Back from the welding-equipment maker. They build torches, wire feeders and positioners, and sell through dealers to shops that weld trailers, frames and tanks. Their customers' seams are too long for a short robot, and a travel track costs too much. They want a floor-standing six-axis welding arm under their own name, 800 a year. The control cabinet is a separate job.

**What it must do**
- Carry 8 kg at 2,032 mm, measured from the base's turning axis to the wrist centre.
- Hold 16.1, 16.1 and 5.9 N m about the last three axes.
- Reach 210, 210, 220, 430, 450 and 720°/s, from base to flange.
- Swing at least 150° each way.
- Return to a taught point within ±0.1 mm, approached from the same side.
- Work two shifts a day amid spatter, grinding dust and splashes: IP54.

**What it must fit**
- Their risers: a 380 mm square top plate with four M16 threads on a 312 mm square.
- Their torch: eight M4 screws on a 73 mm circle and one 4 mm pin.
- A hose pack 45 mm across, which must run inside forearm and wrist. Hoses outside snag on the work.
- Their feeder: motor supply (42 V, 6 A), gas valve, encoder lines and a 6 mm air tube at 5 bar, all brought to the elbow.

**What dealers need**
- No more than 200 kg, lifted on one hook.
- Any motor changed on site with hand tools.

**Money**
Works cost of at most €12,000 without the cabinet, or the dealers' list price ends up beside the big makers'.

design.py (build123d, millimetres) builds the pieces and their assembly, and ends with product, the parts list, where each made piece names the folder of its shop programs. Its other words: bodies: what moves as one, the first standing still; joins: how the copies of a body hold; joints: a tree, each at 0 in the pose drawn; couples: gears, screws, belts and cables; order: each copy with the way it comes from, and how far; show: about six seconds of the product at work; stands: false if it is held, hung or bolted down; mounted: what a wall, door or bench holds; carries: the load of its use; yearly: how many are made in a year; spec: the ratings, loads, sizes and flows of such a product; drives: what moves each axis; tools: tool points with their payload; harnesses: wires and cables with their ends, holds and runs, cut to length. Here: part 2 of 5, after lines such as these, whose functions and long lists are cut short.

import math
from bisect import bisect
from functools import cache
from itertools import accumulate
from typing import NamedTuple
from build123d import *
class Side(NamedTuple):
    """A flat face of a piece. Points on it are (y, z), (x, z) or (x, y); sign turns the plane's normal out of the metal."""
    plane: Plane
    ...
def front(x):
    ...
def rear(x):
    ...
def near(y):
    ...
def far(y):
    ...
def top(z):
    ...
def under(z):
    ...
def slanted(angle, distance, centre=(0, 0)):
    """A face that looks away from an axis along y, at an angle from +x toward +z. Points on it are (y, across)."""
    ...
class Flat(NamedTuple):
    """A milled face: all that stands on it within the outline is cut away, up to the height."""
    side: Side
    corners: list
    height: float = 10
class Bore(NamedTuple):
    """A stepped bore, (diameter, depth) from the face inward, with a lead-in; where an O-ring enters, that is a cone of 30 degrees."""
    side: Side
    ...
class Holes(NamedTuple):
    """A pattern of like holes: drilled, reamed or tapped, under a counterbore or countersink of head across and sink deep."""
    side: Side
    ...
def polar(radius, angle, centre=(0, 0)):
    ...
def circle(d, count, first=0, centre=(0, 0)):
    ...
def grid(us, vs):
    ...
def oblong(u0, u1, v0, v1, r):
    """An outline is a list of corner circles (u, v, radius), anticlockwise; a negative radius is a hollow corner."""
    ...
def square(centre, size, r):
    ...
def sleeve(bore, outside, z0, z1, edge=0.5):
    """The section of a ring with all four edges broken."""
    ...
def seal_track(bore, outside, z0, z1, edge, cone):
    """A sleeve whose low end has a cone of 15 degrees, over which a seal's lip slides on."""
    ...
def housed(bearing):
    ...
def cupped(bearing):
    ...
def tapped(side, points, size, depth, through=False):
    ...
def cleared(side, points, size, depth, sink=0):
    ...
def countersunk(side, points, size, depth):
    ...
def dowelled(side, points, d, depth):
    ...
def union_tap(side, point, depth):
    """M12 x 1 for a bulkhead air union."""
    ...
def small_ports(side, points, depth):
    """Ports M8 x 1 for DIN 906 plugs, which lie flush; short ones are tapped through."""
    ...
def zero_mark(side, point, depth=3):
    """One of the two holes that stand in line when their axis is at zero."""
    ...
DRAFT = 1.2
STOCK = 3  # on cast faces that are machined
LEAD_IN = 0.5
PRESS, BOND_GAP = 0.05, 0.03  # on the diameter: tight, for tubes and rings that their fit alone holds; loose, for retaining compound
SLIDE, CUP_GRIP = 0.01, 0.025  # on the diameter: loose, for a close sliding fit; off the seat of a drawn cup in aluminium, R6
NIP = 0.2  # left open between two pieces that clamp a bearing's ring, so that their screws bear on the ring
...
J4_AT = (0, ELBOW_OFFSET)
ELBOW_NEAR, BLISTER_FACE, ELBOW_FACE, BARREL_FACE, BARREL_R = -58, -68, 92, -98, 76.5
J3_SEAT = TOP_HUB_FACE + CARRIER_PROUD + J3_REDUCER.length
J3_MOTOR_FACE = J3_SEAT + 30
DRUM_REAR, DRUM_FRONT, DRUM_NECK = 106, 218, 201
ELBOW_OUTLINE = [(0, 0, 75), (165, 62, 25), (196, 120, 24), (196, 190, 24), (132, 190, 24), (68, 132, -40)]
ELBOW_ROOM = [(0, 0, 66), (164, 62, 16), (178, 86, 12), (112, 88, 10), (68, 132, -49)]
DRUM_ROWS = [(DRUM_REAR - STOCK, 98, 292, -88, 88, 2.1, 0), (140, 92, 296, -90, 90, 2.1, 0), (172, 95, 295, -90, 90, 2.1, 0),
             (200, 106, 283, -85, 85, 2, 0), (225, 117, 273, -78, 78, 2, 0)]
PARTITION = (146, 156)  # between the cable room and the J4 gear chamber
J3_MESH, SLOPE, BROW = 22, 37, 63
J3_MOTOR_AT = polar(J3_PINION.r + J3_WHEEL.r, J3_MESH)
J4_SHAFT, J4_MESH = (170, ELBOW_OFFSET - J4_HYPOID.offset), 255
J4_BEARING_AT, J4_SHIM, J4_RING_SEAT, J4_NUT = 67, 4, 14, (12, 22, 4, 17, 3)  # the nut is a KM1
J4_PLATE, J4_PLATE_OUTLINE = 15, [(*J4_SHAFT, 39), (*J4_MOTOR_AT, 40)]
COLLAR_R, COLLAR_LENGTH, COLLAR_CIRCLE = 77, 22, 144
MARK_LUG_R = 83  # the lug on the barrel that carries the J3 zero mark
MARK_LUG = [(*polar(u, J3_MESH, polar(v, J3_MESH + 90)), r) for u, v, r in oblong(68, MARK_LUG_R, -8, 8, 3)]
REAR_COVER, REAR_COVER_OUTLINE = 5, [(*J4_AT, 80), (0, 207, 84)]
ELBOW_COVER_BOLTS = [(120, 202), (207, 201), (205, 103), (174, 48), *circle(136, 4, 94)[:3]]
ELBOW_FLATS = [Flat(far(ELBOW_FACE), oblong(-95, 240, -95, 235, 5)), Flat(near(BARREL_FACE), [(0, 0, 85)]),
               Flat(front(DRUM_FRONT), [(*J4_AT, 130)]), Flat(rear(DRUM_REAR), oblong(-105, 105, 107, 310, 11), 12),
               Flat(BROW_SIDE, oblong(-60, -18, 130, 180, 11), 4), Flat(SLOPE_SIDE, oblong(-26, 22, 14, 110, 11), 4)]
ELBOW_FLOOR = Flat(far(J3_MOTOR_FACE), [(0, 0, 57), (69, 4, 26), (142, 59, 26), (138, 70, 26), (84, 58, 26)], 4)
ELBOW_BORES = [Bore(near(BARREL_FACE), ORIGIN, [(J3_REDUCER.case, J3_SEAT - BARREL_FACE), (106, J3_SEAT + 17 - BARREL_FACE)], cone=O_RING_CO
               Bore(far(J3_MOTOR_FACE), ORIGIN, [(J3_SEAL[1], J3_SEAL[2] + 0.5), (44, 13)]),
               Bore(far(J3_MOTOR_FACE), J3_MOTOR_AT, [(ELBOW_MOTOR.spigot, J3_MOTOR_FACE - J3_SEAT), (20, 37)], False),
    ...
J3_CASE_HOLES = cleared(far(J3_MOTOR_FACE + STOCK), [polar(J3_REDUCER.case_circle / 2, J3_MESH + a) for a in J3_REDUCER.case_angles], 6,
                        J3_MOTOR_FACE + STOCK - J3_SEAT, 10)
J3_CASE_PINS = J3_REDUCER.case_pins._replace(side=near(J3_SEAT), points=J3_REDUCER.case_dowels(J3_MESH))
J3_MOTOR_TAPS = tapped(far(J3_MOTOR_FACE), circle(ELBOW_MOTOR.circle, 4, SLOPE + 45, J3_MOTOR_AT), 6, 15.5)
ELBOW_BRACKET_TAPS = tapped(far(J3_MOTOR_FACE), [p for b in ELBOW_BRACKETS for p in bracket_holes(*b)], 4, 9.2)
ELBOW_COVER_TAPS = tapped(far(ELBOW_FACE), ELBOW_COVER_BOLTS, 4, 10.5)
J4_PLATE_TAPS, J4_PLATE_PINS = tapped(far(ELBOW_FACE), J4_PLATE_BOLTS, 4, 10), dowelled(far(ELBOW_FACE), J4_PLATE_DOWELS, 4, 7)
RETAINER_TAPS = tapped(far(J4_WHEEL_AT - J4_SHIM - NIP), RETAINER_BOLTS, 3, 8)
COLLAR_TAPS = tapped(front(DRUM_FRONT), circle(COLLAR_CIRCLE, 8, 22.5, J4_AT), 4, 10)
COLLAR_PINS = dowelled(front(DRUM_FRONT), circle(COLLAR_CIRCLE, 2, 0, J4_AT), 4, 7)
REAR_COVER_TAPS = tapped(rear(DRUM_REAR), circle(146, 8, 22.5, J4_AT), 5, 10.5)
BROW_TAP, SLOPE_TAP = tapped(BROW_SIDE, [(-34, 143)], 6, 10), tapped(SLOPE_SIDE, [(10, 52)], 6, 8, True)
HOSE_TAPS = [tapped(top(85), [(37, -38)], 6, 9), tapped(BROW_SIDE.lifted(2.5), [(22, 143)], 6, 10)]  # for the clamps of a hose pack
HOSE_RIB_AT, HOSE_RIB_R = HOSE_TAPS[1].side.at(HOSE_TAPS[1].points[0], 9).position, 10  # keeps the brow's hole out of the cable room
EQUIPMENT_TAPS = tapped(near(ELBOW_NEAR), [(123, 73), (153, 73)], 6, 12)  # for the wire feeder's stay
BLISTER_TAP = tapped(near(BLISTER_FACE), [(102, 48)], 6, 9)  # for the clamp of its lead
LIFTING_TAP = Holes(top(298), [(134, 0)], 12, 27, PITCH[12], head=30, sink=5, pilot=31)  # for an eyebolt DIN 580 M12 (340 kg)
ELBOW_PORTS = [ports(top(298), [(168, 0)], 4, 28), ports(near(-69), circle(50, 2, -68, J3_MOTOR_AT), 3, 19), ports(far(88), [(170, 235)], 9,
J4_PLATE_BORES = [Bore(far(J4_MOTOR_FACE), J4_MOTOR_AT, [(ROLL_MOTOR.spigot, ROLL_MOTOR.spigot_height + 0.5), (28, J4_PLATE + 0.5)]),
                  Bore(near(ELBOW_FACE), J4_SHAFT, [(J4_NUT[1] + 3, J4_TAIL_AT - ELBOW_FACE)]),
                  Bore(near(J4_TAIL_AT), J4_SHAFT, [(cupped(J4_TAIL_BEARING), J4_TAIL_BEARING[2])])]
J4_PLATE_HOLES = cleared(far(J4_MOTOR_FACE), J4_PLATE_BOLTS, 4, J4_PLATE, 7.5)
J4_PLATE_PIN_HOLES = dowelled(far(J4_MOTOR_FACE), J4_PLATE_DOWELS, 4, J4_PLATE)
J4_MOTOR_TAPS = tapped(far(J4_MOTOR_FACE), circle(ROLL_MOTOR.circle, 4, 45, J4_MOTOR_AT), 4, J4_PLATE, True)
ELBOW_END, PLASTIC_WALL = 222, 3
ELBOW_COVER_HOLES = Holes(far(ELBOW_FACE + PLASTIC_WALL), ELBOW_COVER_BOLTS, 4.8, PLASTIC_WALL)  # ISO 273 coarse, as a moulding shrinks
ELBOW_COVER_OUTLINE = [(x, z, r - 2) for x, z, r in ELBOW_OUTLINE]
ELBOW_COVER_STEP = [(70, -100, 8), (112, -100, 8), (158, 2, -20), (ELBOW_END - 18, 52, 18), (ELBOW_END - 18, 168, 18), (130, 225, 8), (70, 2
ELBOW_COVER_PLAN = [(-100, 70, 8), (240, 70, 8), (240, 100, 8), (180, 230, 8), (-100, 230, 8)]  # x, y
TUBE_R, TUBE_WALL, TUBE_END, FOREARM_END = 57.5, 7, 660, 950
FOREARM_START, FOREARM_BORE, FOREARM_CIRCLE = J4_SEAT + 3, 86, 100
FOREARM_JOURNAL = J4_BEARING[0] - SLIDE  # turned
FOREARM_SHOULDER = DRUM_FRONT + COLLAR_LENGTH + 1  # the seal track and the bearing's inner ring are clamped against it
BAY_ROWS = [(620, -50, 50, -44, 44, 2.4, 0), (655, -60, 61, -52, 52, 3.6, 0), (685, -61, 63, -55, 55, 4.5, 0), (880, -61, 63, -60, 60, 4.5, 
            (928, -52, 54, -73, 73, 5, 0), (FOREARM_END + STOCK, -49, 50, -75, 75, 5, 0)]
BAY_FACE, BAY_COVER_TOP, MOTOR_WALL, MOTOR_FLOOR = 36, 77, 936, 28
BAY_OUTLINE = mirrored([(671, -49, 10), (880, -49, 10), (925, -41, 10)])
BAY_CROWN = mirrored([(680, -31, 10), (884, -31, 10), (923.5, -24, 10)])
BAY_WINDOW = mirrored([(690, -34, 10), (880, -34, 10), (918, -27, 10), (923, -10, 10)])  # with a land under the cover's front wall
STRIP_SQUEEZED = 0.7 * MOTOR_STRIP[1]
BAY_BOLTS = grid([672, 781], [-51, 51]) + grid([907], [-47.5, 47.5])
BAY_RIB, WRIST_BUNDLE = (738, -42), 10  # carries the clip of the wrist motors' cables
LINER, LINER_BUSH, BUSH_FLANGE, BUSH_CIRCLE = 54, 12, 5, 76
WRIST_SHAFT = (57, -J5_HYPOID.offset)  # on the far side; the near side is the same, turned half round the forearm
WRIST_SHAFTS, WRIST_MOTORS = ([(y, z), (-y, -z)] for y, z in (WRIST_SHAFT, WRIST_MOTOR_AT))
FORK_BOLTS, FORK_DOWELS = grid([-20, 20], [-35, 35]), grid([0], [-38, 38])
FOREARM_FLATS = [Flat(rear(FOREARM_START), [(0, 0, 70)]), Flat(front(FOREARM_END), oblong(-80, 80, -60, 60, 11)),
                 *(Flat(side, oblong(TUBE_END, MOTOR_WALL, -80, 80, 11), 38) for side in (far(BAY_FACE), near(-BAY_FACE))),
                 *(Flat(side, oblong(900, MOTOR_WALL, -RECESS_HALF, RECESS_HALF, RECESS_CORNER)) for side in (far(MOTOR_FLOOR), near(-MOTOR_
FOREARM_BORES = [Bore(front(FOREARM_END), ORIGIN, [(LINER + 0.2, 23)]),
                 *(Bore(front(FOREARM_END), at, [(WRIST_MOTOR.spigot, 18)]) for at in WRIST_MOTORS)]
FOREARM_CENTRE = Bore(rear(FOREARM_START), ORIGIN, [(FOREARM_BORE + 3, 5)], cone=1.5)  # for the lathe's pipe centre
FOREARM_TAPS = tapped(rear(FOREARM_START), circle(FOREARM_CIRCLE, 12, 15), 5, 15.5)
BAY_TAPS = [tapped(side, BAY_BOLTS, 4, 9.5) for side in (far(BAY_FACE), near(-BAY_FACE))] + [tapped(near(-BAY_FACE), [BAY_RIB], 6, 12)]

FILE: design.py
WRIST_MOTOR_HOLES = cleared(front(FOREARM_END), [p for m in WRIST_MOTORS for p in circle(WRIST_MOTOR.circle, 4, 45, m)], 3, 14, 3.5)
FORK_TAPS, FOREARM_PINS = tapped(front(FOREARM_END), FORK_BOLTS, 6, 12.5), dowelled(front(FOREARM_END), FORK_DOWELS, 5, 8)
BAY_COVER_FLAT = Flat(near(BAY_FACE), oblong(640, 955, -80, 80, 5))
BAY_COVER_HOLES = cleared(far(BAY_COVER_TOP), BAY_BOLTS, 4, BAY_COVER_TOP - BAY_FACE, BAY_COVER_TOP - BAY_FACE - 8)

# ---------------------------------------------------------------- wrist: the wrist centre at the origin

PLATE_REAR, FORK_REAR, SLOT_FLOOR, SLOT = FOREARM_END - FOREARM, -134, -90, 46
PLATE, PLATE_OUTLINE = FORK_REAR - PLATE_REAR, oblong(-75, 75, -49, 49, 26)
FORK_ROWS = [(FORK_REAR - STOCK, -48, 48, -72, 72, 5, 0), (-80, -46, 47, -69, 69, 5, 0), (-15, -45, 45, -68, 68, 5, 0)]
CHEEK_FACE, CHEEK_COVER, CHEEK_SEAT, RING_BACK = 73, 4, 51.5, 70
CHEEK_OUTLINE = [(-18, 0, 49), (0, 0, 50.5), (43, 0, 14), (0, 0, 50.5)]
CHEEK_COVER_OUTLINE, CHEEK_COVER_EDGE = [(x, z, r - 1.5) for x, z, r in CHEEK_OUTLINE], 1
CHEEK_RAMP = [(40, [(-52, 0, 40), (-10, 0, 39)]), (65, [(-52, 0, 39.5), (-10, 0, 38.5)]), (CHEEK_FACE + 1, [(-26, 0, 39), (-10, 0, 38)])]
CHEEK_CHAMBER, CHEEK_FLOOR = 80, 57.5
CHEEK_SHIM = 1.5  # ground to the measured stack: the near one centres the head, the far one sets the mitre pinion's mesh
CHEEK_RING_R, CHEEK_RING_TOP, CHEEK_RING_BOLTS = 27.5, 61.8, circle(47, 6)  # clamps the outer ring of the cheek's bearing
CHEEK_BOLTS = [polar(44, angle) for angle in (60, 115, 245, 300)] + grid([-58, 47], [0])
WRIST_WHEEL_AT, THRUST_AT, NEEDLE_AT = 146, 116.5, 40  # behind the wrist centre
THRUST_END = THRUST_AT + WRIST_SHAFT_BEARING[2]
WRIST_SHANK = 15  # stiffens a pinion between its bearings, so that it slopes only 1 mrad in the needles at the rated torque
RING_NUT = (13, 22, 5)  # bore, thread M22 x 1, height; it clamps the thrust bearing's outer ring
HEAD_SIDE, HEAD_R, EAR_R, EAR_INSIDE, HEAD_REAR, J6_SEAT = 44, 48, 46.5, 27, 20, 50
HEAD_FRONT, CAP_FRONT, FLANGE_R, FLANGE_DISC = 55, 66, 40, 8
J6_FACE = J6_SEAT + J6_BEARING[2]  # the bearing stands proud of the head, and centres the cap
FLANGE_TURN = 180 / MITRE.teeth
LID_FACE, LID_R, LID_PILOT, MITRE_SEAT, HUB_END = 41, 45.5, 73, 35.5, 42  # the pilot sits H6/g5 in a fine-bored seat
LID_SPIGOT, MITRE_FLOAT = 3, 0.5  # the near cheek alone locates the head along J5: the mitre bearing floats in the lid
J6_SLEEVE, O_RING, GROOVE_AT, GROOVE_WIDTH, GROOVE_DEPTH = 53, 1.5, 22.5, 2, 1.2
HUB_BOLTS, HUB_DOWELS, FLANGE_BOLTS = circle(15, 4, 45), circle(18, 4), circle(58, 8, 22.5)  # the dowels carry the hubs' torque
CAP_BOLTS = [polar(43.5, angle + half) for half in (0, 180) for angle in (45, 75, 105, 135)]
LID_BOLTS, LID_DOWEL = ([polar(41, angle) for angle in angles] for angles in ((50, 115, 180, 245, 310), (148,)))

PLATE_POCKETS = [Bore(rear(PLATE_REAR), at, steps) for places, steps in ((WRIST_SHAFTS, [(29, 12), (14, PLATE + 0.5)]), (WRIST_MOTORS, [(16, 12)]))
                 for at in places]
PLATE_HOLES, PLATE_PINS = cleared(rear(PLATE_REAR), FORK_BOLTS, 6, PLATE), dowelled(rear(PLATE_REAR), FORK_DOWELS, 5, PLATE)
PLATE_BORE = Bore(rear(PLATE_REAR), ORIGIN, [(WRIST_PASSAGE, PLATE + 0.5)])
CHEEK_SIDES = (far(CHEEK_FACE), near(-CHEEK_FACE))
FORK_FLATS = [Flat(rear(FORK_REAR), oblong(-90, 90, -70, 70, 5)), *(Flat(side, oblong(-95, 70, -70, 70, 5)) for side in CHEEK_SIDES)]
FORK_BORES = [*(Bore(side, ORIGIN, [(CHEEK_CHAMBER, CHEEK_FACE - CHEEK_FLOOR), (housed(CHEEK_BEARING), CHEEK_FACE - CHEEK_SEAT),
                                    (CHEEK_SEAL[1], CHEEK_FACE - SLOT + 1)]) for side in CHEEK_SIDES),
              *(Bore(rear(FORK_REAR), at, [(housed(WRIST_SHAFT_BEARING), -FORK_REAR - THRUST_AT)], False) for at in WRIST_SHAFTS)]
FORK_SHAFT_HOLES = Holes(rear(FORK_REAR), WRIST_SHAFTS, cupped(NEEDLE_BEARING), -FORK_REAR - NEEDLE_AT + 0.5, head=NEEDLE_BEARING[1] + 0.2,
                         sink=-FORK_REAR - NEEDLE_AT - NEEDLE_BEARING[2] - 1, reamed=True)
FORK_PINION_HOLES = Holes(rear(-NEEDLE_AT), WRIST_SHAFTS, NEEDLE_BEARING[0] + 0.8, 16)
RING_NUT_TAPS = Holes(rear(FORK_REAR), WRIST_SHAFTS, RING_NUT[1], 7, 1, pilot=8.5)
RING_NUT_HOLES = Holes(top(RING_NUT[2]), circle(17, 2), 2, 3, blind=True)  # for a pin spanner
FORK_HOLES = cleared(front(SLOT_FLOOR), FORK_BOLTS, 6, SLOT_FLOOR - FORK_REAR, 11)
FORK_PINS = dowelled(rear(FORK_REAR), FORK_DOWELS, 5, 8)
CHEEK_TAPS = [tapped(side, CHEEK_BOLTS, 3, 7) for side in CHEEK_SIDES]
CHEEK_RING_TAPS = [tapped(side.lifted(CHEEK_FLOOR - CHEEK_FACE), CHEEK_RING_BOLTS, 3, 7) for side in CHEEK_SIDES]
CHEEK_RING_HOLES = countersunk(top(CHEEK_RING_TOP), CHEEK_RING_BOLTS, 3, CHEEK_RING_TOP - CHEEK_FLOOR)
CHEEK_COVER_HOLES = countersunk(far(CHEEK_FACE + CHEEK_COVER), CHEEK_BOLTS, 3, CHEEK_COVER)
HEAD_FLATS = [Flat(front(HEAD_FRONT), [(0, 0, 60)]), *(Flat(side, oblong(-65, 80, -65, 65, 5)) for side in (far(HEAD_SIDE), near(-HEAD_SIDE))),
              Flat(far(LID_FACE), [(0, 0, EAR_R + 0.5)], HEAD_SIDE - LID_FACE)]
HEAD_BORES = [Bore(front(HEAD_FRONT), ORIGIN, [(housed(J6_BEARING), HEAD_FRONT - J6_SEAT), (73, 28), (J6_SLEEVE + 0.4, 36)]),
              Bore(far(LID_FACE), ORIGIN, [(LID_PILOT, 11.7)]), Bore(near(-HEAD_SIDE), ORIGIN, [(CHEEK_BEARING[0], HEAD_SIDE - HUB_END)])]
HEAD_TAPS = [tapped(near(-HUB_END), HUB_BOLTS, 4, 8.5), tapped(far(LID_FACE), LID_BOLTS, 3, 8), tapped(front(HEAD_FRONT), CAP_BOLTS, 3, 9.5)]
HEAD_PINS = dowelled(near(-HUB_END), HUB_DOWELS, 4, 7)
LID_PIN, LID_PIN_HOLE = dowelled(far(LID_FACE), LID_DOWEL, 3, 6), dowelled(top(HEAD_SIDE), [(u, -v) for u, v in LID_DOWEL], 3, HEAD_SIDE - LID_FACE)
O_RING_GROOVE = Flat(front(GROOVE_AT), [(0, 0, J6_SLEEVE / 2 + GROOVE_DEPTH)], GROOVE_WIDTH)
LID_HOLES = countersunk(top(HEAD_SIDE), LID_BOLTS, 3, HEAD_SIDE - LID_FACE)
CAP_FLATS = [Flat(top(HEAD_FRONT - 0.3), oblong(u, u + 30, -40, 40, 11), 12) for u in (HEAD_SIDE, -HEAD_SIDE - 30)]
CAP_HOLES = cleared(top(CAP_FRONT), CAP_BOLTS, 3, CAP_FRONT - HEAD_FRONT - NIP, 3.5)
FLANGE_HOLES = cleared(top(FLANGE), FLANGE_BOLTS, 3, FLANGE - J6_SEAT - 2, 5.5)
TOOL_TAPS = tapped(top(FLANGE), circle(73, 8, 22.5 - FLANGE_TURN), 4, FLANGE_DISC, True)  # for the torch's insulating disc
TOOL_PIN = dowelled(top(FLANGE), [polar(36.5, 90 - FLANGE_TURN)], 4, 5)  # on top when J6 is at zero

# Each gear room of the wrist has a grease port above and one below
PLATE_PORTS = [small_ports(side, grid([-143], [-48, 48]), 44) for side in (top(49), under(-49))]
FORK_PORTS = [small_ports(side, grid([0], [-63, 63]), 11) for side in (top(49.3), under(-49.3))]
HEAD_BOSS, HEAD_BOSS_TOP, HEAD_PORT_AT = 9, 52, (37, 0)
HEAD_PORTS = [small_ports(side, [HEAD_PORT_AT], depth) for side, depth in ((top(HEAD_BOSS_TOP), 17), (under(-HEAD_R), 12.5))]

# Zero marks, in pairs across J1 to J6
STOP_MARK = zero_mark(top(STOP_TOP), (110, 0))
TURRET_MARKS = [zero_mark(front(101), (0, 310)), zero_mark(front(SHOULDER[0] + 106), (-30, SHOULDER[1]))]
ARM_MARKS = [zero_mark(front(LOW_HUB_R - 2), (HUB_FACE - 5, 0)), zero_mark(slanted(J3_MESH, TOP_HUB_R, J3_AT), (TOP_HUB_FACE - 4, 0), 5)]
ELBOW_MARK = zero_mark(slanted(J3_MESH, MARK_LUG_R), (BARREL_FACE + 6, 0), 4)
COLLAR_MARK, FOREARM_MARK = zero_mark(far(COLLAR_R), (0, 10)), zero_mark(top(TUBE_R - 3), (253, 0))
FORK_MARK, HEAD_MARK = zero_mark(top(49.5), (0, -SLOT - 4)), zero_mark(top(46), (0, 4 - HEAD_SIDE))
CAP_MARK = zero_mark(far(HEAD_R), (0, CAP_FRONT - 4))


# ---------------------------------------------------------------- sections (radius, z) of the turned pieces

SLEEVE_SECTION = seal_track(PASSAGE, SLEEVE_SEAL[0] + PRESS, CHAMBER_UNDER - 2, SLEEVE_TOP, 1, 1.6)
J1_SHIM_SECTION = sleeve(J1_WHEEL.bore + 0.2, 40, 0, J1_INNER_AT - J1_WHEEL_AT - J1_WHEEL.width)  # sets the tooth contact
J1_SPACER_SECTION = sleeve(J1_OUTER_BEARING[0] + 0.2, 34, 0, J1_OUTER_AT - J1_INNER_AT - J1_INNER_BEARING[2])  # its length sets the preload
PIPES = {2: (J2_REDUCER, J2_SEAT - SHOULDER_FACE), 3: (J3_REDUCER, J3_SEAT - J3_MOTOR_FACE)}  # each starts at its motor's face
J2_PIPE_SECTION, J3_PIPE_SECTION = (seal_track(size.pipe - 2 * PIPE_WALL, size.pipe + PRESS, start, size.pilot_end, 0.4, 1)
                                    for size, start in PIPES.values())
J4_SHIM_SECTION = sleeve(J4_WHEEL.bore + 0.1, 19, 0, J4_SHIM, 0.2)
WRIST_SPACER_SECTION = sleeve(WRIST_WHEEL.bore + 0.2, 9, 0, WRIST_WHEEL_AT - WRIST_WHEEL.width - THRUST_END, 0.2)
RING_NUT_SECTION = sleeve(*RING_NUT[:2], 0, RING_NUT[2], 0.7)
J4_TRACK_SECTION = seal_track(J4_BEARING[0] + BOND_GAP, COLLAR_SEAL[0], J4_BEARING[2], FOREARM_SHOULDER - DRUM_FRONT, 0.3, 0.9)
CHEEK_SHIM_SECTION = sleeve(CHEEK_BEARING[0] + 0.1, CHEEK_SEAL[0] - 0.4, HEAD_SIDE, HEAD_SIDE + CHEEK_SHIM, 0.1)
CHEEK_TRACK_SECTION = seal_track(CHEEK_BEARING[0] + BOND_GAP, CHEEK_SEAL[0], HEAD_SIDE + CHEEK_SHIM, CHEEK_SEAT, 0.3, 0.6)
CHEEK_RING_SECTION = [(CHEEK_BEARING[1] / 2 + 0.05, CHEEK_FLOOR + NIP), *sleeve(37, 2 * CHEEK_RING_R, CHEEK_FLOOR + NIP, CHEEK_RING_TOP, 0.3)[2:],
                      (18.5, CHEEK_SEAT + CHEEK_BEARING[2]), (CHEEK_BEARING[1] / 2 + 0.05, CHEEK_SEAT + CHEEK_BEARING[2])]
COLLAR_SECTION = [(62, J4_BEARING[2]), (J4_BEARING[1] / 2, J4_BEARING[2]), *sleeve(J4_BEARING[1], 2 * COLLAR_R, NIP, COLLAR_LENGTH)[:4],
                  (COLLAR_R, COLLAR_LENGTH - 4), (COLLAR_R - 4, COLLAR_LENGTH), (COLLAR_SEAL[1] / 2 + 1, COLLAR_LENGTH),
                  (COLLAR_SEAL[1] / 2, COLLAR_LENGTH - 1), (COLLAR_SEAL[1] / 2, COLLAR_LENGTH - COLLAR_SEAL[2]), (62, COLLAR_LENGTH - COLLAR_SEAL[2])]
LINER_LENGTH = FOREARM_END - DRUM_REAR + REAR_COVER - 1
BUSH_SECTION = [(LINER / 2 + 0.3, -LINER_BUSH), (LINER / 2 + 3.4, -LINER_BUSH), (LINER / 2 + 3.9, 1 - LINER_BUSH), (LINER / 2 + 3.9, 0), (44, 0),
                (44, BUSH_FLANGE - 1), (43, BUSH_FLANGE), (WRIST_PASSAGE / 2 + 3, BUSH_FLANGE), (WRIST_PASSAGE / 2, 2), (WRIST_PASSAGE / 2, 0),
                (LINER / 2 + 0.3, 0)]
LID_BORE, LID_LIP = MITRE_BEARING[1] + SLIDE, MITRE_SEAT + MITRE_BEARING[2] + MITRE_FLOAT
LID_SECTION = [(LID_BORE / 2 + LEAD_IN, MITRE_SEAT), (24.5, MITRE_SEAT), (24.5, LID_FACE - LID_SPIGOT),
               *sleeve(0, LID_PILOT - SLIDE, LID_FACE - LID_SPIGOT, LID_FACE, 0.3)[2:4], ((LID_PILOT - SLIDE) / 2, LID_FACE), (LID_R, LID_FACE),
               (LID_R, HEAD_SIDE), (19.5, HEAD_SIDE), (19.5, LID_LIP), (LID_BORE / 2, LID_LIP), (LID_BORE / 2, MITRE_SEAT + LEAD_IN)]
CAP_SECTION = [(36, J6_FACE), (J6_BEARING[1] / 2 + 0.02, J6_FACE), (J6_BEARING[1] / 2 + 0.02, HEAD_FRONT + NIP), (HEAD_R, HEAD_FRONT + NIP),
               (HEAD_R, CAP_FRONT - 1), (HEAD_R - 1, CAP_FRONT), (FLANGE_SEAL[1] / 2 + LEAD_IN, CAP_FRONT),
               (FLANGE_SEAL[1] / 2, CAP_FRONT - LEAD_IN), (FLANGE_SEAL[1] / 2, CAP_FRONT - FLANGE_SEAL[2]), (36, CAP_FRONT - FLANGE_SEAL[2])]
FLANGE_SECTION = [*sleeve(WRIST_PASSAGE, J6_BEARING[0], J6_SEAT + 2 + NIP, J6_FACE, 0.3)[:4],
                  (J6_BEARING[0] / 2, J6_FACE), (FLANGE_SEAL[0] / 2 - LEAD_IN, J6_FACE), (FLANGE_SEAL[0] / 2, J6_FACE + 1.5),
                  (FLANGE_SEAL[0] / 2, FLANGE - FLANGE_DISC), (FLANGE_R, FLANGE - FLANGE_DISC), (FLANGE_R, FLANGE - LEAD_IN),
                  (FLANGE_R - LEAD_IN, FLANGE), (WRIST_PASSAGE / 2 + LEAD_IN, FLANGE), (WRIST_PASSAGE / 2, FLANGE - LEAD_IN)]

# Holes of gears and bought units
MAIN_HOLES = cleared(top(BEARING_FLANGE), MAIN_BOLTS, 8, BEARING_FLANGE - BASE_TOP)

J1_RING_HOLES, J1_RING_PINS = cleared(under(J1_RING_SEAT), TURRET_BOLTS, 10, 20), TURRET_PINS._replace(side=top(BEARING_FOOT - J1_SHAFT[1]))
MAIN_PINS = [TURRET_PINS._replace(side=side) for side in (top(TURRET_SEAT), under(BEARING_FOOT))]
J2_WHEEL_HOLES, J3_WHEEL_HOLES = (cleared(top(gear.width), size.input_taps.points, 4, gear.width, 4.5)
                                  for gear, size in ((J2_WHEEL, J2_REDUCER), (J3_WHEEL, J3_REDUCER)))
J4_RING_HOLES = cleared(under(J4_RING_SEAT), FOREARM_TAPS.points, 5, FOREARM_START - J4_SHAFT[0] - J4_RING_SEAT)
BUSH_HOLES = cleared(top(BUSH_FLANGE), circle(BUSH_CIRCLE, 4, 45), 4, BUSH_FLANGE)
BUSH_TAPS = tapped(rear(DRUM_REAR - REAR_COVER), circle(BUSH_CIRCLE, 4, 45, J4_AT), 4, REAR_COVER, True)
REAR_AIR_TAP = union_tap(rear(DRUM_REAR - REAR_COVER), polar(54, -30, J4_AT), REAR_COVER)
WRIST_MOTOR_TAPS = tapped(top(0), WRIST_MOTOR.holes.points, WRIST_MOTOR.screw, WRIST_MOTOR.flange, True)
HUB_HOLES = cleared(top(RING_BACK - WRIST_SHAFT[0]), HUB_BOLTS, 4, RING_BACK - HUB_END, 10)
HUB_PINS, MITRE_PINION_PINS = dowelled(under(HUB_END + NIP - WRIST_SHAFT[0]), HUB_DOWELS, 4, 6), dowelled(top(HUB_END), HUB_DOWELS, 4, 7)
MITRE_PINION_TAPS, MITRE_WHEEL_TAPS = tapped(top(HUB_END), HUB_BOLTS, 4, 8.5), tapped(top(J6_SEAT + 2), FLANGE_BOLTS, 3, 9)


# ---------------------------------------------------------------- sculpted bodies

def rib(x, y0, y1, z0, z1, n, mid, slope):
    """The outline across X at x: y0 to y1 wide at height mid, z0 to z1 high. n: 2 an ellipse, 3 full, 6 nearly square;
    (above, below) if they differ. Both halves lean in from mid by slope, the draft."""
    y, half, edges = (y0 + y1) / 2, (y1 - y0) / 2, []
    for high, power in zip((z1 - mid, z0 - mid), n if isinstance(n, tuple) else (n, n)):
        lean = min(slope * abs(high), 0.6 * half)
        turns = [k * math.pi / 400 for k in range(401)]
        rise = [abs(math.sin(t)) ** (2 / power) if 0 < k < 400 else 0 for k, t in enumerate(turns)]
        fine = [Vector(x, y + (half - lean * r) * math.copysign(abs(math.cos(t)) ** (2 / power), math.cos(t)), mid + high * r)
                for t, r in zip(turns, rise)]
        run = [0, *accumulate((b - a).length for a, b in zip(fine, fine[1:]))]
        spots = [(bisect(run, s := run[-1] * k / 12) - 1, s) for k in range(1, 12)]
        points = [fine[0], *(fine[i] + (fine[i + 1] - fine[i]) * ((s - run[i]) / (run[i + 1] - run[i])) for i, s in spots), fine[-1]]
        ways = [Vector(0, -lean, way * high).normalized() * (run[-1] / 12) for way in (1, -1)]
        edges.append(Edge.make_spline(points, ways, parameters=list(range(13)), scale=False))
    return Wire(edges)


def rounded(s, depth, how):
    """Rows that close the end s over depth: a "dome", a barrel about "y" or "z" (which narrows at its tip, for draft), or "flat" with an edge of that radius."""
    x, y0, y1, z0, z1, n, mid = s
    y, out = (y0 + y1) / 2, []
    for f in (0.12, 0.2, 0.3, 0.4, 0.5, 0.6, 0.7, 0.8, 0.87, 0.93, 0.97, 0.99, 1):
        fy, fz = {"dome": (f, f), "y": (1, f), "z": (f, 1 - (1 - f) ** 4 * 1.3), "flat": (1, 1)}[how]
        edge = abs(depth) * (1 - f) * (how == "flat")
        out.append((x + depth * (1 - math.sqrt(1 - f * f)), y + (y0 - y) * fy + edge, y + (y1 - y) * fy - edge, mid + (z0 - mid) * fz + edge,
                    mid + (z1 - mid) * fz - edge, n, mid))
    return out


def even(rows):
    """Rows at even steps, on curves that pass through the given ones and never overshoot them: a loft through uneven sections bulges."""
    flat = [(*r[:5], *(r[5] if isinstance(r[5], tuple) else (r[5], r[5])), r[6]) for r in rows]
    steps = [math.hypot(b[0] - a[0], max(abs(v - u) for u, v in zip(a[1:5], b[1:5]))) for a, b in zip(flat, flat[1:])]
    rates = [[(v - u) / h for u, v in zip(a, b)] for a, b, h in zip(flat, flat[1:], steps)]
    slopes = [rates[0], *([2 * p * q / (p + q) if p * q > 0 else 0 for p, q in zip(a, b)] for a, b in zip(rates, rates[1:])), rates[-1]]
    out, count = [], min(max(round(sum(steps) / 15), 20), 40)
    for i in range(count):
        s, k = i * sum(steps) / (count - 1), 0
        while k < len(steps) - 1 and s > steps[k]:
            s, k = s - steps[k], k + 1
        t, h = s / steps[k], steps[k]
        r = [(1 + 2 * t) * (1 - t) ** 2 * a + t * (1 - t) ** 2 * h * p + t * t * (3 - 2 * t) * b + t * t * (t - 1) * h * q
             for a, b, p, q in zip(flat[k], flat[k + 1], slopes[k], slopes[k + 1])]
        out.append((*r[:5], (r[5], r[6]), r[7]))
    return out


def laid(rows, wall, start, end, past):
    rows = [(*r[:5], r[5] if len(r) > 5 else 2.5, r[6] if len(r) > 6 else (r[3] + r[4]) / 2) for r in rows]
    if wall:
        slope = lambda k, i: (rows[min(k + 1, len(rows) - 1)][i] - rows[max(k - 1, 0)][i]) / (rows[min(k + 1, len(rows) - 1)][0] - rows[max(k - 1, 0)][0])
        rows = [(r[0], *(r[i] + wall * math.hypot(1, slope(k, i)) * (1 if i % 2 else -1) for i in range(1, 5)), *r[5:]) for k, r in enumerate(rows)]
    for way, how in ((1, start), (-1, end)):
        first, rest = (rows[0], rows[1:]) if way > 0 else (rows[-1], rows[-2::-1])
        first = (first[0] + way * (wall if how else -past * bool(wall)), *first[1:])
        rows = ((rounded(first, way * max(how[0] - wall, 1), how[1]) if how else [first]) + rest)[::way]
    return even(rows)


def body(rows, wall=0.0, start=None, end=None, at=Plane.XZ):
    """A smooth solid along X through rows (x, y0, y1, z0, z1, n, mid); with wall, the room inside it."""
    rows = laid(rows, wall, start, end, 1)
    beside = [(rows[max(k - 1, 0)], rows[min(k + 1, len(rows) - 1)]) for k in range(len(rows))]
    steep = [min(math.hypot(1, max(abs(b[1] - a[1]), abs(b[2] - a[2])) / (b[0] - a[0])), 4) for a, b in beside]
    return Solid.make_loft([at * rib(*r, math.tan(math.radians(DRAFT)) * s) for r, s in zip(rows, steep)])


# ---------------------------------------------------------------- sketches and features

def corner_arcs(corners):
    """For each corner circle, the angle at which the outline meets it and how far it runs round it."""
    normals = [math.degrees(math.atan2(b[1] - a[1], b[0] - a[0]) - math.acos((a[2] - b[2]) / math.dist(a[:2], b[:2])))
               for a, b in zip(corners, corners[1:] + corners[:1])]
    return [(normals[k - 1], (normals[k] - normals[k - 1]) % 360 - (360 if r < 0 else 0)) for k, (_, _, r) in enumerate(corners)]


def outline(corners, side=top(0), inset=0):
    """The face within the corner circles and their tangents."""
    if len(corners) == 1:
        return side.plane * Face(Wire.make_circle(corners[0][2] - inset, Plane((*corners[0][:2], 0))))
    arcs = [[polar(r - inset, start + swing * f, (u, v)) for f in (0, 0.5, 1)] for (u, v, r), (start, swing) in zip(corners, corner_arcs(corners))]
    edges = [edge for arc, after in zip(arcs, arcs[1:] + arcs[:1]) for edge in (Edge.make_three_point_arc(*arc), Edge.make_line(arc[2], after[0]))]
    return side.plane * Face(Wire(edges))


def tapered(sections, edge=0, inset=0):
    """A solid ruled along y through sections (y, outline), its last edge rounded."""
    solid = Solid.make_loft([outline(corners, near(y), inset).outer_wire() for y, corners in sections], ruled=True)
    last = [e for e in solid.edges() if all(abs(e.position_at(t).Y - sections[-1][0]) < 0.001 for t in (0, 0.5))]
    return solid.fillet(edge, last) if edge else solid


def drafted(corners, y0, y1, edge=0, draft=DRAFT):
    """A prism along y that has its outline at y0 and draws toward y1."""
    lean = abs(y1 - y0) * math.tan(math.radians(draft))
    return tapered([(y0, corners), (y1, [(u, v, r - lean) for u, v, r in corners])], edge)


def prism(corners, side, height):
    return Solid.extrude(outline(corners, side), side.out * height)


def half_section(profile):
    """The sketch (radius, z) of a round piece."""
    return Face(Wire.make_polygon([(r, 0, z) for r, z in profile]))


def turned(profile, place=Location()):
    return Solid.revolve(half_section(profile), 360, Axis.Z).moved(place)


def hole_section(holes):
    r, depth = holes.d / 2, holes.depth
    mouth = [(r, 0)]
    if holes.head:
        mouth = [(holes.head / 2, 0), *([] if holes.cone else [(holes.head / 2, -holes.sink)]), (r, -holes.sink)]
    core = (holes.d - holes.pitch) / 2
    floor = [(core, -depth), (core, -holes.pilot), (0, -holes.pilot)] if holes.pilot > depth else [(0, -depth)]
    return [(0, 0), *mouth, (r, -depth), *floor]


def bore_section(seat):
    wide, deep = (seat.cone * math.tan(math.radians(30)), seat.cone) if seat.cone else (LEAD_IN, LEAD_IN)
    profile, z = ([(0, 0), (seat.steps[0][0] / 2 + wide, 0)], -deep) if seat.lead_in else ([(0, 0)], 0)
    for d, depth in seat.steps:
        profile += [(d / 2, z), (d / 2, -depth)]
        z = -depth
    return profile + [(0, z)]


def face_off(*flats):
    for flat in flats:
        add(prism(flat.corners, flat.side, flat.height), mode=Mode.SUBTRACT)


def bore(*seats):
    for seat in seats:
        add(turned(bore_section(seat), seat.side.at(seat.point)), mode=Mode.SUBTRACT)


def drill(*patterns):
    add([turned(hole_section(holes), holes.side.at(point)) for holes in patterns for point in holes.points], mode=Mode.SUBTRACT)


def window(centre, radius):
    return [(centre[0], centre[1] - WINDOW_RUN, radius), (centre[0], centre[1] + WINDOW_RUN, radius)]


# ---------------------------------------------------------------- the castings' outer bodies, with their machining stock

def rim_bevel():
    return turned(RIM_BEVEL, near(0).at(RIM_BEVEL_AT, 0, 240))


@cache
def base_body():
    edge = FOOT / 2 + 2
    with BuildPart() as base:
        for y in (-FOOT / 2, FOOT / 2):
            add(drafted(oblong(-edge, edge, -2 * STOCK, FOOT_HEIGHT, 6), 0, y))
        add(prism(oblong(-edge - 1, edge + 1, -FOOT / 2, FOOT / 2, FOOT_CORNER), top(-10), 50), mode=Mode.INTERSECT)
        add([drafted(LEDGE, side * 120, side * (edge + 1), draft=-DRAFT) for side in (-1, 1)], mode=Mode.SUBTRACT)
        for corners, y in ((BASE_OUTLINE, BASE_NEAR), (BASE_OUTLINE, BASE_FAR + STOCK), (NOSE_OUTLINE, NOSE_NEAR), (NOSE_OUTLINE, BASE_FAR + STOCK),
                           (STOP_PAD, -STOP_WIDTH / 2 - 3), (STOP_PAD, STOP_WIDTH / 2 + 3), (VENT_PAD, VENT_PAD_NEAR)):
            add(drafted(corners, 0, y))
        revolve(half_section(SEAT_CONE), Axis.Z)
        add(drafted(CASE_OUTLINE, CASE_BACK, CASE_FACE - STOCK) - rim_bevel())
        add(drafted(SHAFT_BOSS, -70, CASE_BACK - 2))
        add([drafted([(*point, 11)], CASE_BACK, BASE_NEAR - 14, edge=4) for point in J1_MOTOR_TAPS.points[2:]])  # over the motor's screws
        add(drafted([(*point, 11) for point in BONDING_TAPS.points], CASE_BACK, BASE_NEAR - 4))
    return base.part


@cache
def gear_cover_body():
    with BuildPart() as cover:
        add(tapered(GEAR_COVER_SECTIONS))
        fillet(cover.edges().filter_by_position(Axis.Y, COVER_RIM - 0.1, COVER_RIM + 0.1), 6)
        add(drafted([(*J1_SHAFT, COVER_BOSS_R + 2)], -185, COVER_BOSS - STOCK, draft=4))
        fillet(cover.edges().filter_by_position(Axis.Y, -194.1, -193.9).sort_by(SortBy.LENGTH)[-1], 4)
        add(rim_bevel(), mode=Mode.SUBTRACT)
        add(drafted(COVER_RECESS, COVER_RIM - 2, -200, draft=-5), mode=Mode.SUBTRACT)
    return cover.part


@cache
def turret_body():
    with BuildPart() as turret:
        add(drafted(HOUSING_OUTLINE, 0, HOUSING_FACE, edge=4))
        add(drafted(HOUSING_OUTLINE, 0, SHOULDER_FACE + STOCK))
        add(drafted(SHOULDER_OUTLINE, 0, WEB_FACE, edge=4))
        add(drafted(SHOULDER_OUTLINE, 0, SHOULDER_FACE + STOCK))
        add(drafted([(*J2_MOTOR_AT, 52)], -5, -37, edge=14))
        for corners, y in ((PORT_PAD, -24), (HOUSING_FOOT, -38), (TURRET_EAR, -LUG_WIDTH), (EAR_RIB, WEB_FACE - 5)):
            add(drafted(corners, 0, y, edge=3))
            add(drafted(corners, 0, SHOULDER_FACE + STOCK))
        add(drafted(FEED_PAD, 0, RING_FACE - STOCK))
        add([drafted(STOP_DOG, 0, y, edge=2) for y in (-DOG_WIDTH / 2, DOG_WIDTH / 2)])
        revolve(half_section(TURRET_COWL), Axis.Z)
        split(bisect_by=near(SHOULDER_FACE + STOCK).plane)
        revolve(half_section(TURRET_DISC), Axis.Z)
    return turret.part


@cache
def shoulder_cover_body(wall=0):
    return tapered([(SHOULDER_FACE - STOCK - bool(wall), SHOULDER_OUTLINE), (SHOULDER_KNEE, SHOULDER_KNEE_OUTLINE),
                    (SHOULDER_END - wall, SHOULDER_END_OUTLINE)], 16 - wall, wall)


@cache
def upper_arm_body():
    with BuildPart() as arm:
        add(body(ARM_ROWS, **ARM_ENDS))
        add(drafted([(0, 0, LOW_HUB_R - 1.5)], ARM_PARTING + 1, HUB_FACE + STOCK))
        add(drafted([(*J3_AT, TOP_HUB_R - 2)], ARM_PARTING + 1, TOP_HUB_FACE + STOCK))
        for centre in ARM_WINDOWS:
            add(drafted(window(centre, WINDOW_R + WINDOW_RIM + 1), ARM_PARTING + 4, ARM_PAD_FACE + STOCK))
        add([drafted([(*point, 10)], -160, STAND_OFF_FACE - STOCK, draft=2) for point in STAND_OFF_TAPS.points])
    return arm.part


@cache
def elbow_body():
    near_half, far_half = body(DRUM_ROWS).split(Plane.XZ, Keep.BOTH)
    with BuildPart() as elbow:
        add(drafted(ELBOW_OUTLINE, 0, ELBOW_NEAR, edge=20))
        add(near_half)
        fillet([e for e in elbow.edges(Select.NEW) if e.center().Y < -1], 10)
        add(drafted([(0, 0, 62), (*J3_MOTOR_AT, 44)], -36, BLISTER_FACE, edge=8))  # blister over the J3 pinion
        fillet(elbow.edges(Select.NEW), 4)
        add(drafted([(0, 0, BARREL_R)], 0, BARREL_FACE - STOCK))
        add(drafted([(*J3_MOTOR_AT, 17)], -60, -74, edge=4))
        add(drafted(MARK_LUG, -70, BARREL_FACE - STOCK))
        add(drafted(ELBOW_OUTLINE, 0, ELBOW_FACE + STOCK).fuse(far_half))
        split(bisect_by=front(DRUM_FRONT + STOCK).plane, keep=Keep.BOTTOM)
    return elbow.part


@cache
def elbow_cover_body(wall=0):
    with BuildPart() as cover:
        add(drafted([(x, z, r - wall) for x, z, r in ELBOW_COVER_OUTLINE], ELBOW_FACE - bool(wall), ELBOW_END + 2, draft=3))
        extrude(outline(ELBOW_COVER_STEP, front(0), wall), 300, both=True, mode=Mode.INTERSECT)
        extrude(outline(ELBOW_COVER_PLAN, top(0), wall), 300, both=True, mode=Mode.INTERSECT)
    return cover.part


@cache
def forearm_body():
    with BuildPart() as forearm:
        add(turned([(0, FOREARM_START - STOCK), (TUBE_R + 1, FOREARM_START - STOCK), (TUBE_R + 1, FOREARM_SHOULDER + 3),
                    (TUBE_R - 3, FOREARM_SHOULDER + 7), (TUBE_R - 3, 262), (TUBE_R, 275), (TUBE_R, TUBE_END + STOCK), (0, TUBE_END + 15)],
                   front(0).at()))
        add(body(BAY_ROWS))
    return forearm.part


@cache
def forearm_cover_body(wall=0):
    return tapered([(BAY_FACE - STOCK - bool(wall), BAY_OUTLINE), (BAY_COVER_TOP - wall, BAY_CROWN)], 8 - wall, 1.35 * wall)


@cache
def fork_body():
    with BuildPart() as fork:
        for way in (-1, 1):
            add(drafted(CHEEK_OUTLINE, 0, way * (CHEEK_FACE + STOCK)))
            add(tapered([(way * y, corners) for y, corners in CHEEK_RAMP]))
        add(body(FORK_ROWS))
    return fork.part


@cache
def head_body():
    with BuildPart() as head:
        add(prism([(0, 0, HEAD_R)], front(HEAD_REAR - STOCK), HEAD_FRONT - HEAD_REAR + 2 * STOCK))
        for way in (-1, 1):
            add(drafted([(0, 0, EAR_R)], 0, way * (HEAD_SIDE + STOCK)))
            add(drafted(oblong(HEAD_PORT_AT[0] - HEAD_BOSS, HEAD_PORT_AT[0] + HEAD_BOSS, 38, HEAD_BOSS_TOP, 3), 0, way * HEAD_BOSS, edge=2))
    return head.part


# ---------------------------------------------------------------- the castings' cores

@cache
def base_core():
    with BuildPart() as core:
        for y in (BASE_NEAR + BASE_WALL, BASE_FAR - BASE_WALL):
            add(drafted(BASE_ROOM, 0, y))
        add(prism([(0, 0, 107)], top(CHAMBER_UNDER), 100), mode=Mode.SUBTRACT)  # wall of the ring gear's chamber
        add(prism([(0, 0, 115)], top(229), 30), mode=Mode.SUBTRACT)
        add(prism(SHAFT_BOSS, near(-40), 100), mode=Mode.SUBTRACT)
        add(prism([(*point, 11) for point in CHAMBER_PORTS.points], far(90), 50), mode=Mode.SUBTRACT)
        add(prism(MOTOR_PAD, near(J1_MOTOR_FACE + STOCK), 20), mode=Mode.SUBTRACT)
        low, high, floor = SEAL_SHOULDER / 2 - STOCK, CHAMBER_BORE / 2 - STOCK, CHAMBER_FLOOR
        revolve(half_section([(0, 164), (low, 164), (low, floor), (98, floor), (98, 240), (high, 240), (high, 270), (0, 270)]), Axis.Z)
        add(prism([(*J1_SHAFT, 96 - STOCK)], near(BASE_NEAR - STOCK), 24))
        add(prism([(*J1_MOTOR_AT, PINION_ROOM / 2 - STOCK)], near(-105), 50))
        add(prism(PANEL_WINDOW, rear(BASE_REAR + 20), 30))
        add(prism(HATCH_WINDOW, Side(HATCH_SIDE.plane.offset(8), -1), 50))
        add(prism(SIDE_WINDOW, far(BASE_FAR - 15), 22))
        add(prism(square(BATTERY_AT, BATTERY_BOX + 4, 20), far(BASE_FAR - 15), 22))
    return core.part


@cache
def turret_core():
    with BuildPart() as core:
        r = PASSAGE / 2 + 1
        revolve(half_section([(0, TURRET_UNDER - 10), (r, TURRET_UNDER - 10), (r, 340), (r - 14, 350), (0, 350)]), Axis.Z)
        for d, depth in TURRET_BORES[0].steps:
            add(prism([(*SHOULDER, d / 2 - STOCK)], far(HOUSING_FACE - 6), depth + 6 - STOCK))
    return core.part


@cache
def shoulder_cover_core():
    with BuildPart() as core:
        add(shoulder_cover_body(SHOULDER_WALL))
        for (x, z), way in zip(SHOULDER_BOLTS, (225, 315, 100)):
            add(drafted([(*polar(9, way, (x, z)), 17)], 0, 40, edge=4), mode=Mode.SUBTRACT)  # screw bosses
        add(prism([(0, 0, PASSAGE / 2 + 4)], top(322), 22))  # opening over the J1 passage
    return core.part


@cache
def upper_arm_core():
    with BuildPart() as core:
        add(body(ARM_ROWS, ARM_WALL, **ARM_ENDS))
        add(tapered([(TOP_HUB_FACE - depth, [(*J3_AT, r)]) for depth, r in zip((0, HUB_BACKING), HUB_BACKING_R)]), mode=Mode.SUBTRACT)
        for at, reducer, face, plate in zip((ORIGIN, J3_AT), (J2_REDUCER, J3_REDUCER), (HUB_FACE, TOP_HUB_FACE), HUB_PLATES):
            add(prism([(*at, reducer.carrier_circle / 2 + 11)], near(face), plate), mode=Mode.SUBTRACT)  # the hub's plate
            add(prism([(*at, reducer.pilot / 2 - STOCK)], near(face + 6), plate + 14))
        for centre in ARM_WINDOWS:
            add(tapered([(ARM_PAD_FACE, window(centre, BEAD_ROOT_R)), (ARM_PAD_FACE - BEAD_DEPTH, window(centre, WINDOW_R + WINDOW_RIM))]),
                mode=Mode.SUBTRACT)
            add(prism(window(centre, WINDOW_R), near(ARM_PAD_FACE + 6), BEAD_DEPTH + 12))
        for point in ARM_CLIP_TAPS.points + ARM_EARTH_TAP.points:
            add(drafted([(*point, 10)], -200, CLIP_BOSS_FACE + STOCK, draft=2), mode=Mode.SUBTRACT)
        add(prism(oblong(-40, 54, -110, -36, 22), near(-159), 30), mode=Mode.SUBTRACT)  # wall behind the clamping pad
    return core.part


@cache
def elbow_core():
    with BuildPart() as core:
        seal, bearing = DRUM_SEAL[0] / 2 - 1, J4_HYPOID.outer - 2
        add(turned([(0, 98), (64, 98), (64, PARTITION[0]), (seal, PARTITION[0]), (seal, PARTITION[1]), (78, PARTITION[1]), (78, 180),
                    (68, DRUM_NECK), (bearing, DRUM_NECK), (bearing, 230), (0, 230)], front(0).at(J4_AT)))
        add(prism([(*J4_SHAFT, 20)], far(J4_BEARING_AT - 3), 30), mode=Mode.SUBTRACT)  # boss of the J4 pinion
        add(prism([(*J4_SHAFT, 32)], far(J4_BEARING_AT + 1), 30), mode=Mode.SUBTRACT)
        add(prism(ELBOW_ROOM, far(J3_MOTOR_FACE + STOCK), 128))
        add([drafted([(*point, 7)], 102, 72, edge=3) for point in ELBOW_COVER_BOLTS[3:]], mode=Mode.SUBTRACT)
        add(drafted([(HOSE_RIB_AT.X, HOSE_RIB_AT.Z, HOSE_RIB_R)], J3_MOTOR_FACE, HOSE_RIB_AT.Y + HOSE_RIB_R, edge=3), mode=Mode.SUBTRACT)
        add(prism(oblong(115, 143, -24, 44, 8), top(90), 65))  # way of the wrist cables
        for d, depth in ELBOW_BORES[0].steps:
            add(prism([(0, 0, d / 2 - STOCK)], far(BARREL_FACE - 12), depth + 12 - STOCK))
    return core.part


@cache
def forearm_core():
    with BuildPart() as core:
        neck, room = FOREARM_BORE / 2, TUBE_R - TUBE_WALL
        add(turned([(0, FOREARM_START - 10), (neck, FOREARM_START - 10), (neck, 255), (room, 290), (room, 605), (24, 655),
                    (24, FOREARM_END + 8), (0, FOREARM_END + 8)], front(0).at()))
        add(prism(oblong(-28, 28, -43, 43, 14), front(595), 100))
        add(prism(BAY_WINDOW, far(-80), 160))
        add(prism([(*BAY_RIB, 9)], far(-BAY_FACE - STOCK), 2 * (BAY_FACE + STOCK)), mode=Mode.SUBTRACT)
    return core.part

@cache
def forearm_cover_core():
    with BuildPart() as core:
        add(forearm_cover_body(COVER_WALL))
        add([prism([(*point, 8)], far(BAY_FACE - 8), 50) for point in BAY_BOLTS], mode=Mode.SUBTRACT)  # screw bosses
        add(Pos(0, -GASKET, 0) * prism(round_motor(STRIP_SQUEEZED, MOTOR_FLOOR), front(MOTOR_WALL - 15), 20))  # the motor's flange passes here
    return core.part


@cache
def fork_core():
    with BuildPart() as core:
        add(prism(oblong(SLOT_FLOOR, 70, -SLOT, SLOT, 10), top(-60), 120))
        add(prism([(0, 0, WRIST_PASSAGE / 2 + 0.5)], front(FORK_REAR - 8), 60))
        for side in CHEEK_SIDES:
            add(turned([(0, -33), (15.5, -33), (15.5, -12.5), (36.5, -12.5), (36.5, 9), (0, 9)], side.at()))  # gear chamber and bearing seat
    return core.part


@cache
def head_core():
    with BuildPart() as core:
        add(prism(oblong(-60, HEAD_REAR, -EAR_INSIDE, EAR_INSIDE, 4), top(-56), 112))
        add(prism([(0, 0, 23.5)], front(0), HEAD_FRONT + 8))
        add(prism([(0, 0, 33.5)], front(30), HEAD_FRONT - 22))
    return core.part


# ---------------------------------------------------------------- castings

def make_base():
    with BuildPart() as base:
        add(base_body())
        add(base_core(), mode=Mode.SUBTRACT)
        face_off(*BASE_FLATS, *ANCHOR_PADS, SIDE_LAND, MOTOR_SEAT, MOTOR_PILOT, CIRCLIP_GROOVE)
        bore(MAIN_BORE, SLEEVE_SEAL_BORE, *CASE_BORES)
        drill(ANCHORS, MAIN_TAPS, STOP_TAPS, STOP_PINS, CASE_TAPS, CASE_PINS, J1_MOTOR_TAPS, HATCH_TAPS, PANEL_TAPS, SIDE_WALL_TAPS, SIDE_POST_TAPS,
              BATTERY_TAPS, HOLDER_TAPS, BONDING_TAPS, CHAMBER_PORTS, BASE_VENT)
    return base.part


def make_gear_cover():
    with BuildPart() as cover:
        add(gear_cover_body())
        face_off(*GEAR_COVER_FLATS)
        bore(*GEAR_COVER_BORES)
        drill(GEAR_COVER_HOLES, GEAR_COVER_PINS, GEAR_COVER_PORTS)
    return cover.part


def make_turret():
    with BuildPart() as turret:
        add(turret_body())
        add(turret_core(), mode=Mode.SUBTRACT)
        face_off(*TURRET_FLATS)
        bore(*TURRET_BORES)
        drill(TURRET_TAPS, TURRET_PINS, J2_CASE_HOLES, J2_CASE_PINS, J2_MOTOR_TAPS, SHOULDER_HOLES, TURRET_BRACKET_TAPS, TURRET_PORTS, FEED_TAPS,
              TURRET_DRAIN, *TURRET_MARKS)
    return turret.part


def bulkhead_boss():
    return drafted(oblong(-109, -90, BULKHEAD_AT[1] - 26, BULKHEAD_AT[1] + 26, 8), SHOULDER_FACE - STOCK, BULKHEAD_AT[0] + 26, edge=2)


def make_shoulder_cover():
    with BuildPart() as cover:
        add(shoulder_cover_body())
        add(bulkhead_boss())
        add(shoulder_cover_core(), mode=Mode.SUBTRACT)
        face_off(SHOULDER_COVER_FLAT)
        drill(SHOULDER_COVER_TAPS, BULKHEAD_TAP, SHOULDER_VENT)
    return cover.part


def make_upper_arm():
    with BuildPart() as arm:
        add(upper_arm_body())
        add(upper_arm_core(), mode=Mode.SUBTRACT)
        face_off(*ARM_FLATS, *ARM_DIMPLES)
        bore(*ARM_BORES)
        drill(LOW_HUB_TAPS, TOP_HUB_TAPS, ARM_COVER_TAPS, ARM_CLIP_TAPS, ARM_EARTH_TAP, STAND_OFF_TAPS, *ARM_PINS, *ARM_MARKS)
    return arm.part


def make_elbow_housing():
    with BuildPart() as elbow:
        add(elbow_body())
        add(elbow_core(), mode=Mode.SUBTRACT)
        face_off(*ELBOW_FLATS, ELBOW_FLOOR)
        bore(*ELBOW_BORES)
        drill(J3_CASE_HOLES, J3_CASE_PINS, J3_MOTOR_TAPS, ELBOW_BRACKET_TAPS, ELBOW_COVER_TAPS, J4_PLATE_TAPS, J4_PLATE_PINS, RETAINER_TAPS)
        drill(COLLAR_TAPS, COLLAR_PINS, REAR_COVER_TAPS, BROW_TAP, SLOPE_TAP, EQUIPMENT_TAPS, BLISTER_TAP, *HOSE_TAPS, LIFTING_TAP, *ELBOW_PORTS,
              ELBOW_MARK)
    return elbow.part


def make_forearm():
    with BuildPart() as forearm:
        add(forearm_body())
        add(forearm_core(), mode=Mode.SUBTRACT)
        face_off(*FOREARM_FLATS)
        with BuildSketch(Plane.YZ.offset(FOREARM_SHOULDER)):
            Circle(COLLAR_R)
            Circle(FOREARM_JOURNAL / 2, mode=Mode.SUBTRACT)
        extrude(amount=FOREARM_START - FOREARM_SHOULDER, mode=Mode.SUBTRACT)
        chamfer(forearm.faces().sort_by(Axis.X)[0].outer_wire().edges(), LEAD_IN)
        bore(*FOREARM_BORES, FOREARM_CENTRE)
        drill(FOREARM_TAPS, *BAY_TAPS, WRIST_MOTOR_HOLES, FORK_TAPS, FOREARM_PINS, FOREARM_MARK)
    return forearm.part


def make_forearm_cover():
    with BuildPart() as cover:
        add(forearm_cover_body())
        add(forearm_cover_core(), mode=Mode.SUBTRACT)
        face_off(BAY_COVER_FLAT)
        drill(BAY_COVER_HOLES)
    return cover.part


def make_fork():
    with BuildPart() as fork:
        add(fork_body())
        add(fork_core(), mode=Mode.SUBTRACT)
        face_off(*FORK_FLATS)
        bore(*FORK_BORES)
        drill(RING_NUT_TAPS)
        drill(FORK_SHAFT_HOLES, FORK_PINION_HOLES, FORK_HOLES, FORK_PINS, *CHEEK_TAPS, *CHEEK_RING_TAPS, *FORK_PORTS, FORK_MARK)
    return fork.part


def make_head():
    with BuildPart() as head:
        add(head_body())
        add(head_core(), mode=Mode.SUBTRACT)
        face_off(*HEAD_FLATS, O_RING_GROOVE)
        bore(*HEAD_BORES)
        drill(*HEAD_TAPS, HEAD_PINS, LID_PIN, *HEAD_PORTS, HEAD_MARK)
    return head.part


# ---------------------------------------------------------------- moulded and milled pieces

def elbow_cover_outside():
    with BuildPart() as cover:
        add(elbow_cover_body())
        add([drafted([(*point, 7)], ELBOW_END + 5, ELBOW_FACE + PLASTIC_WALL, draft=1) for point in ELBOW_COVER_BOLTS], mode=Mode.SUBTRACT)  # screw wells
        drill(ELBOW_COVER_HOLES)
    return cover.part


def elbow_cover_room():
    with BuildPart() as room:
        add(elbow_cover_body(PLASTIC_WALL))
        add([drafted([(*point, 7 + PLASTIC_WALL)], ELBOW_END + 5, ELBOW_FACE - 2, draft=1) for point in ELBOW_COVER_BOLTS], mode=Mode.SUBTRACT)
    return room.part


def make_elbow_cover():
    with BuildPart() as cover:
        add(elbow_cover_outside())
        add(elbow_cover_room(), mode=Mode.SUBTRACT)
    return cover.part


def guard_section(size, start):
    """A tube with half a degree of draft, rounded at the motor's end, that flares out into a rim inside the upper arm."""
    r, tip, t = (size.pipe - GUARD_PLAY) / 2 - PIPE_WALL, start - GUARD_PROUD, GUARD_WALL
    back, rim = size.pilot_end - PILOT_HEIGHT + GUARD_SEAT, size.pilot / 2 - GUARD_PLAY
    root = back - t - GUARD_FLARE
    slim = r - round((root - tip) * math.tan(math.radians(0.55)), 1)
    with BuildSketch(Plane.XZ) as section:
        with BuildLine():
            Polyline((r + GUARD_FLARE, back - t), (rim, back - t), (rim, back), (r + GUARD_FLARE, back))
            for wall in (0, t):
                CenterArc((r + GUARD_FLARE, root), GUARD_FLARE + wall, 90, 90)
                Line((r - wall, root), (slim - wall, tip))
            CenterArc((slim - t / 2, tip), t / 2, 180, 180)
        make_face()
    return section.sketch


def cable_guard(j):
    """It lines the steel pipe of a hollow joint, so that the harness meets no metal edge; the pipe and a ledge in the arm trap it."""
    with BuildPart() as guard:
        revolve(guard_section(*PIPES[j]), Axis.Z)
    return guard.part


def make_j2_guard():
    return cable_guard(2)


def make_j3_guard():
    return cable_guard(3)


def stop_side():
    with BuildSketch(Plane.XZ) as side:
        Polygon(*STOP_OUTLINE, align=None)
        fillet([v for v in side.vertices() if (round(v.X), round(v.Y)) in (STOP_OUTLINE[3], STOP_OUTLINE[7])], STOP_FILLET)
    return side.sketch.face()


def make_j1_stop():
    with BuildPart() as stop:
        extrude(stop_side(), STOP_WIDTH / 2, both=True)
        face_off(*STOP_SIDES, *STOP_NOSE)
        drill(STOP_HOLES, STOP_PIN_HOLES, STOP_MARK)
    return stop.part


def make_j4_motor_plate():
    with BuildPart() as plate:
        add(prism(J4_PLATE_OUTLINE, far(ELBOW_FACE), J4_PLATE))
        bore(*J4_PLATE_BORES)
        drill(J4_PLATE_HOLES, J4_PLATE_PIN_HOLES, J4_MOTOR_TAPS)
    return plate.part


def make_wrist_plate():
    with BuildPart() as plate:
        add(prism(PLATE_OUTLINE, front(PLATE_REAR), PLATE))
        bore(PLATE_BORE, *PLATE_POCKETS)
        drill(PLATE_HOLES, PLATE_PINS, *PLATE_PORTS)
    return plate.part


def make_wrist_cover():
    with BuildPart() as cover:
        add(prism(CHEEK_COVER_OUTLINE, far(CHEEK_FACE), CHEEK_COVER))
        chamfer(cover.edges().group_by(Axis.Y)[-1], CHEEK_COVER_EDGE)
        drill(CHEEK_COVER_HOLES)
    return cover.part


# ---------------------------------------------------------------- sheet pieces

def panel(corners, taps, lift, thickness, opening=None):
    """A flat cover or gasket that lies lift above the face of its tapped holes."""
    side = taps.side.lifted(lift)
    with BuildPart() as sheet:
        add(prism(corners, side, thickness))
        if opening:
            add(prism(opening, side, thickness), mode=Mode.SUBTRACT)
        drill(cleared(side.lifted(thickness), taps.points, taps.d, thickness))
    return sheet.part


def make_motor_hatch():
    return panel(HATCH_OUTLINE, HATCH_TAPS, GASKET, PANEL_SHEET)


def make_hatch_gasket():
    return panel(HATCH_OUTLINE, HATCH_TAPS, 0, GASKET_SHEET, HATCH_WINDOW)


def make_side_panel():
    return panel(SIDE_PANEL_OUTLINE, SIDE_PANEL_TAPS, GASKET, SIDE_SHEET)
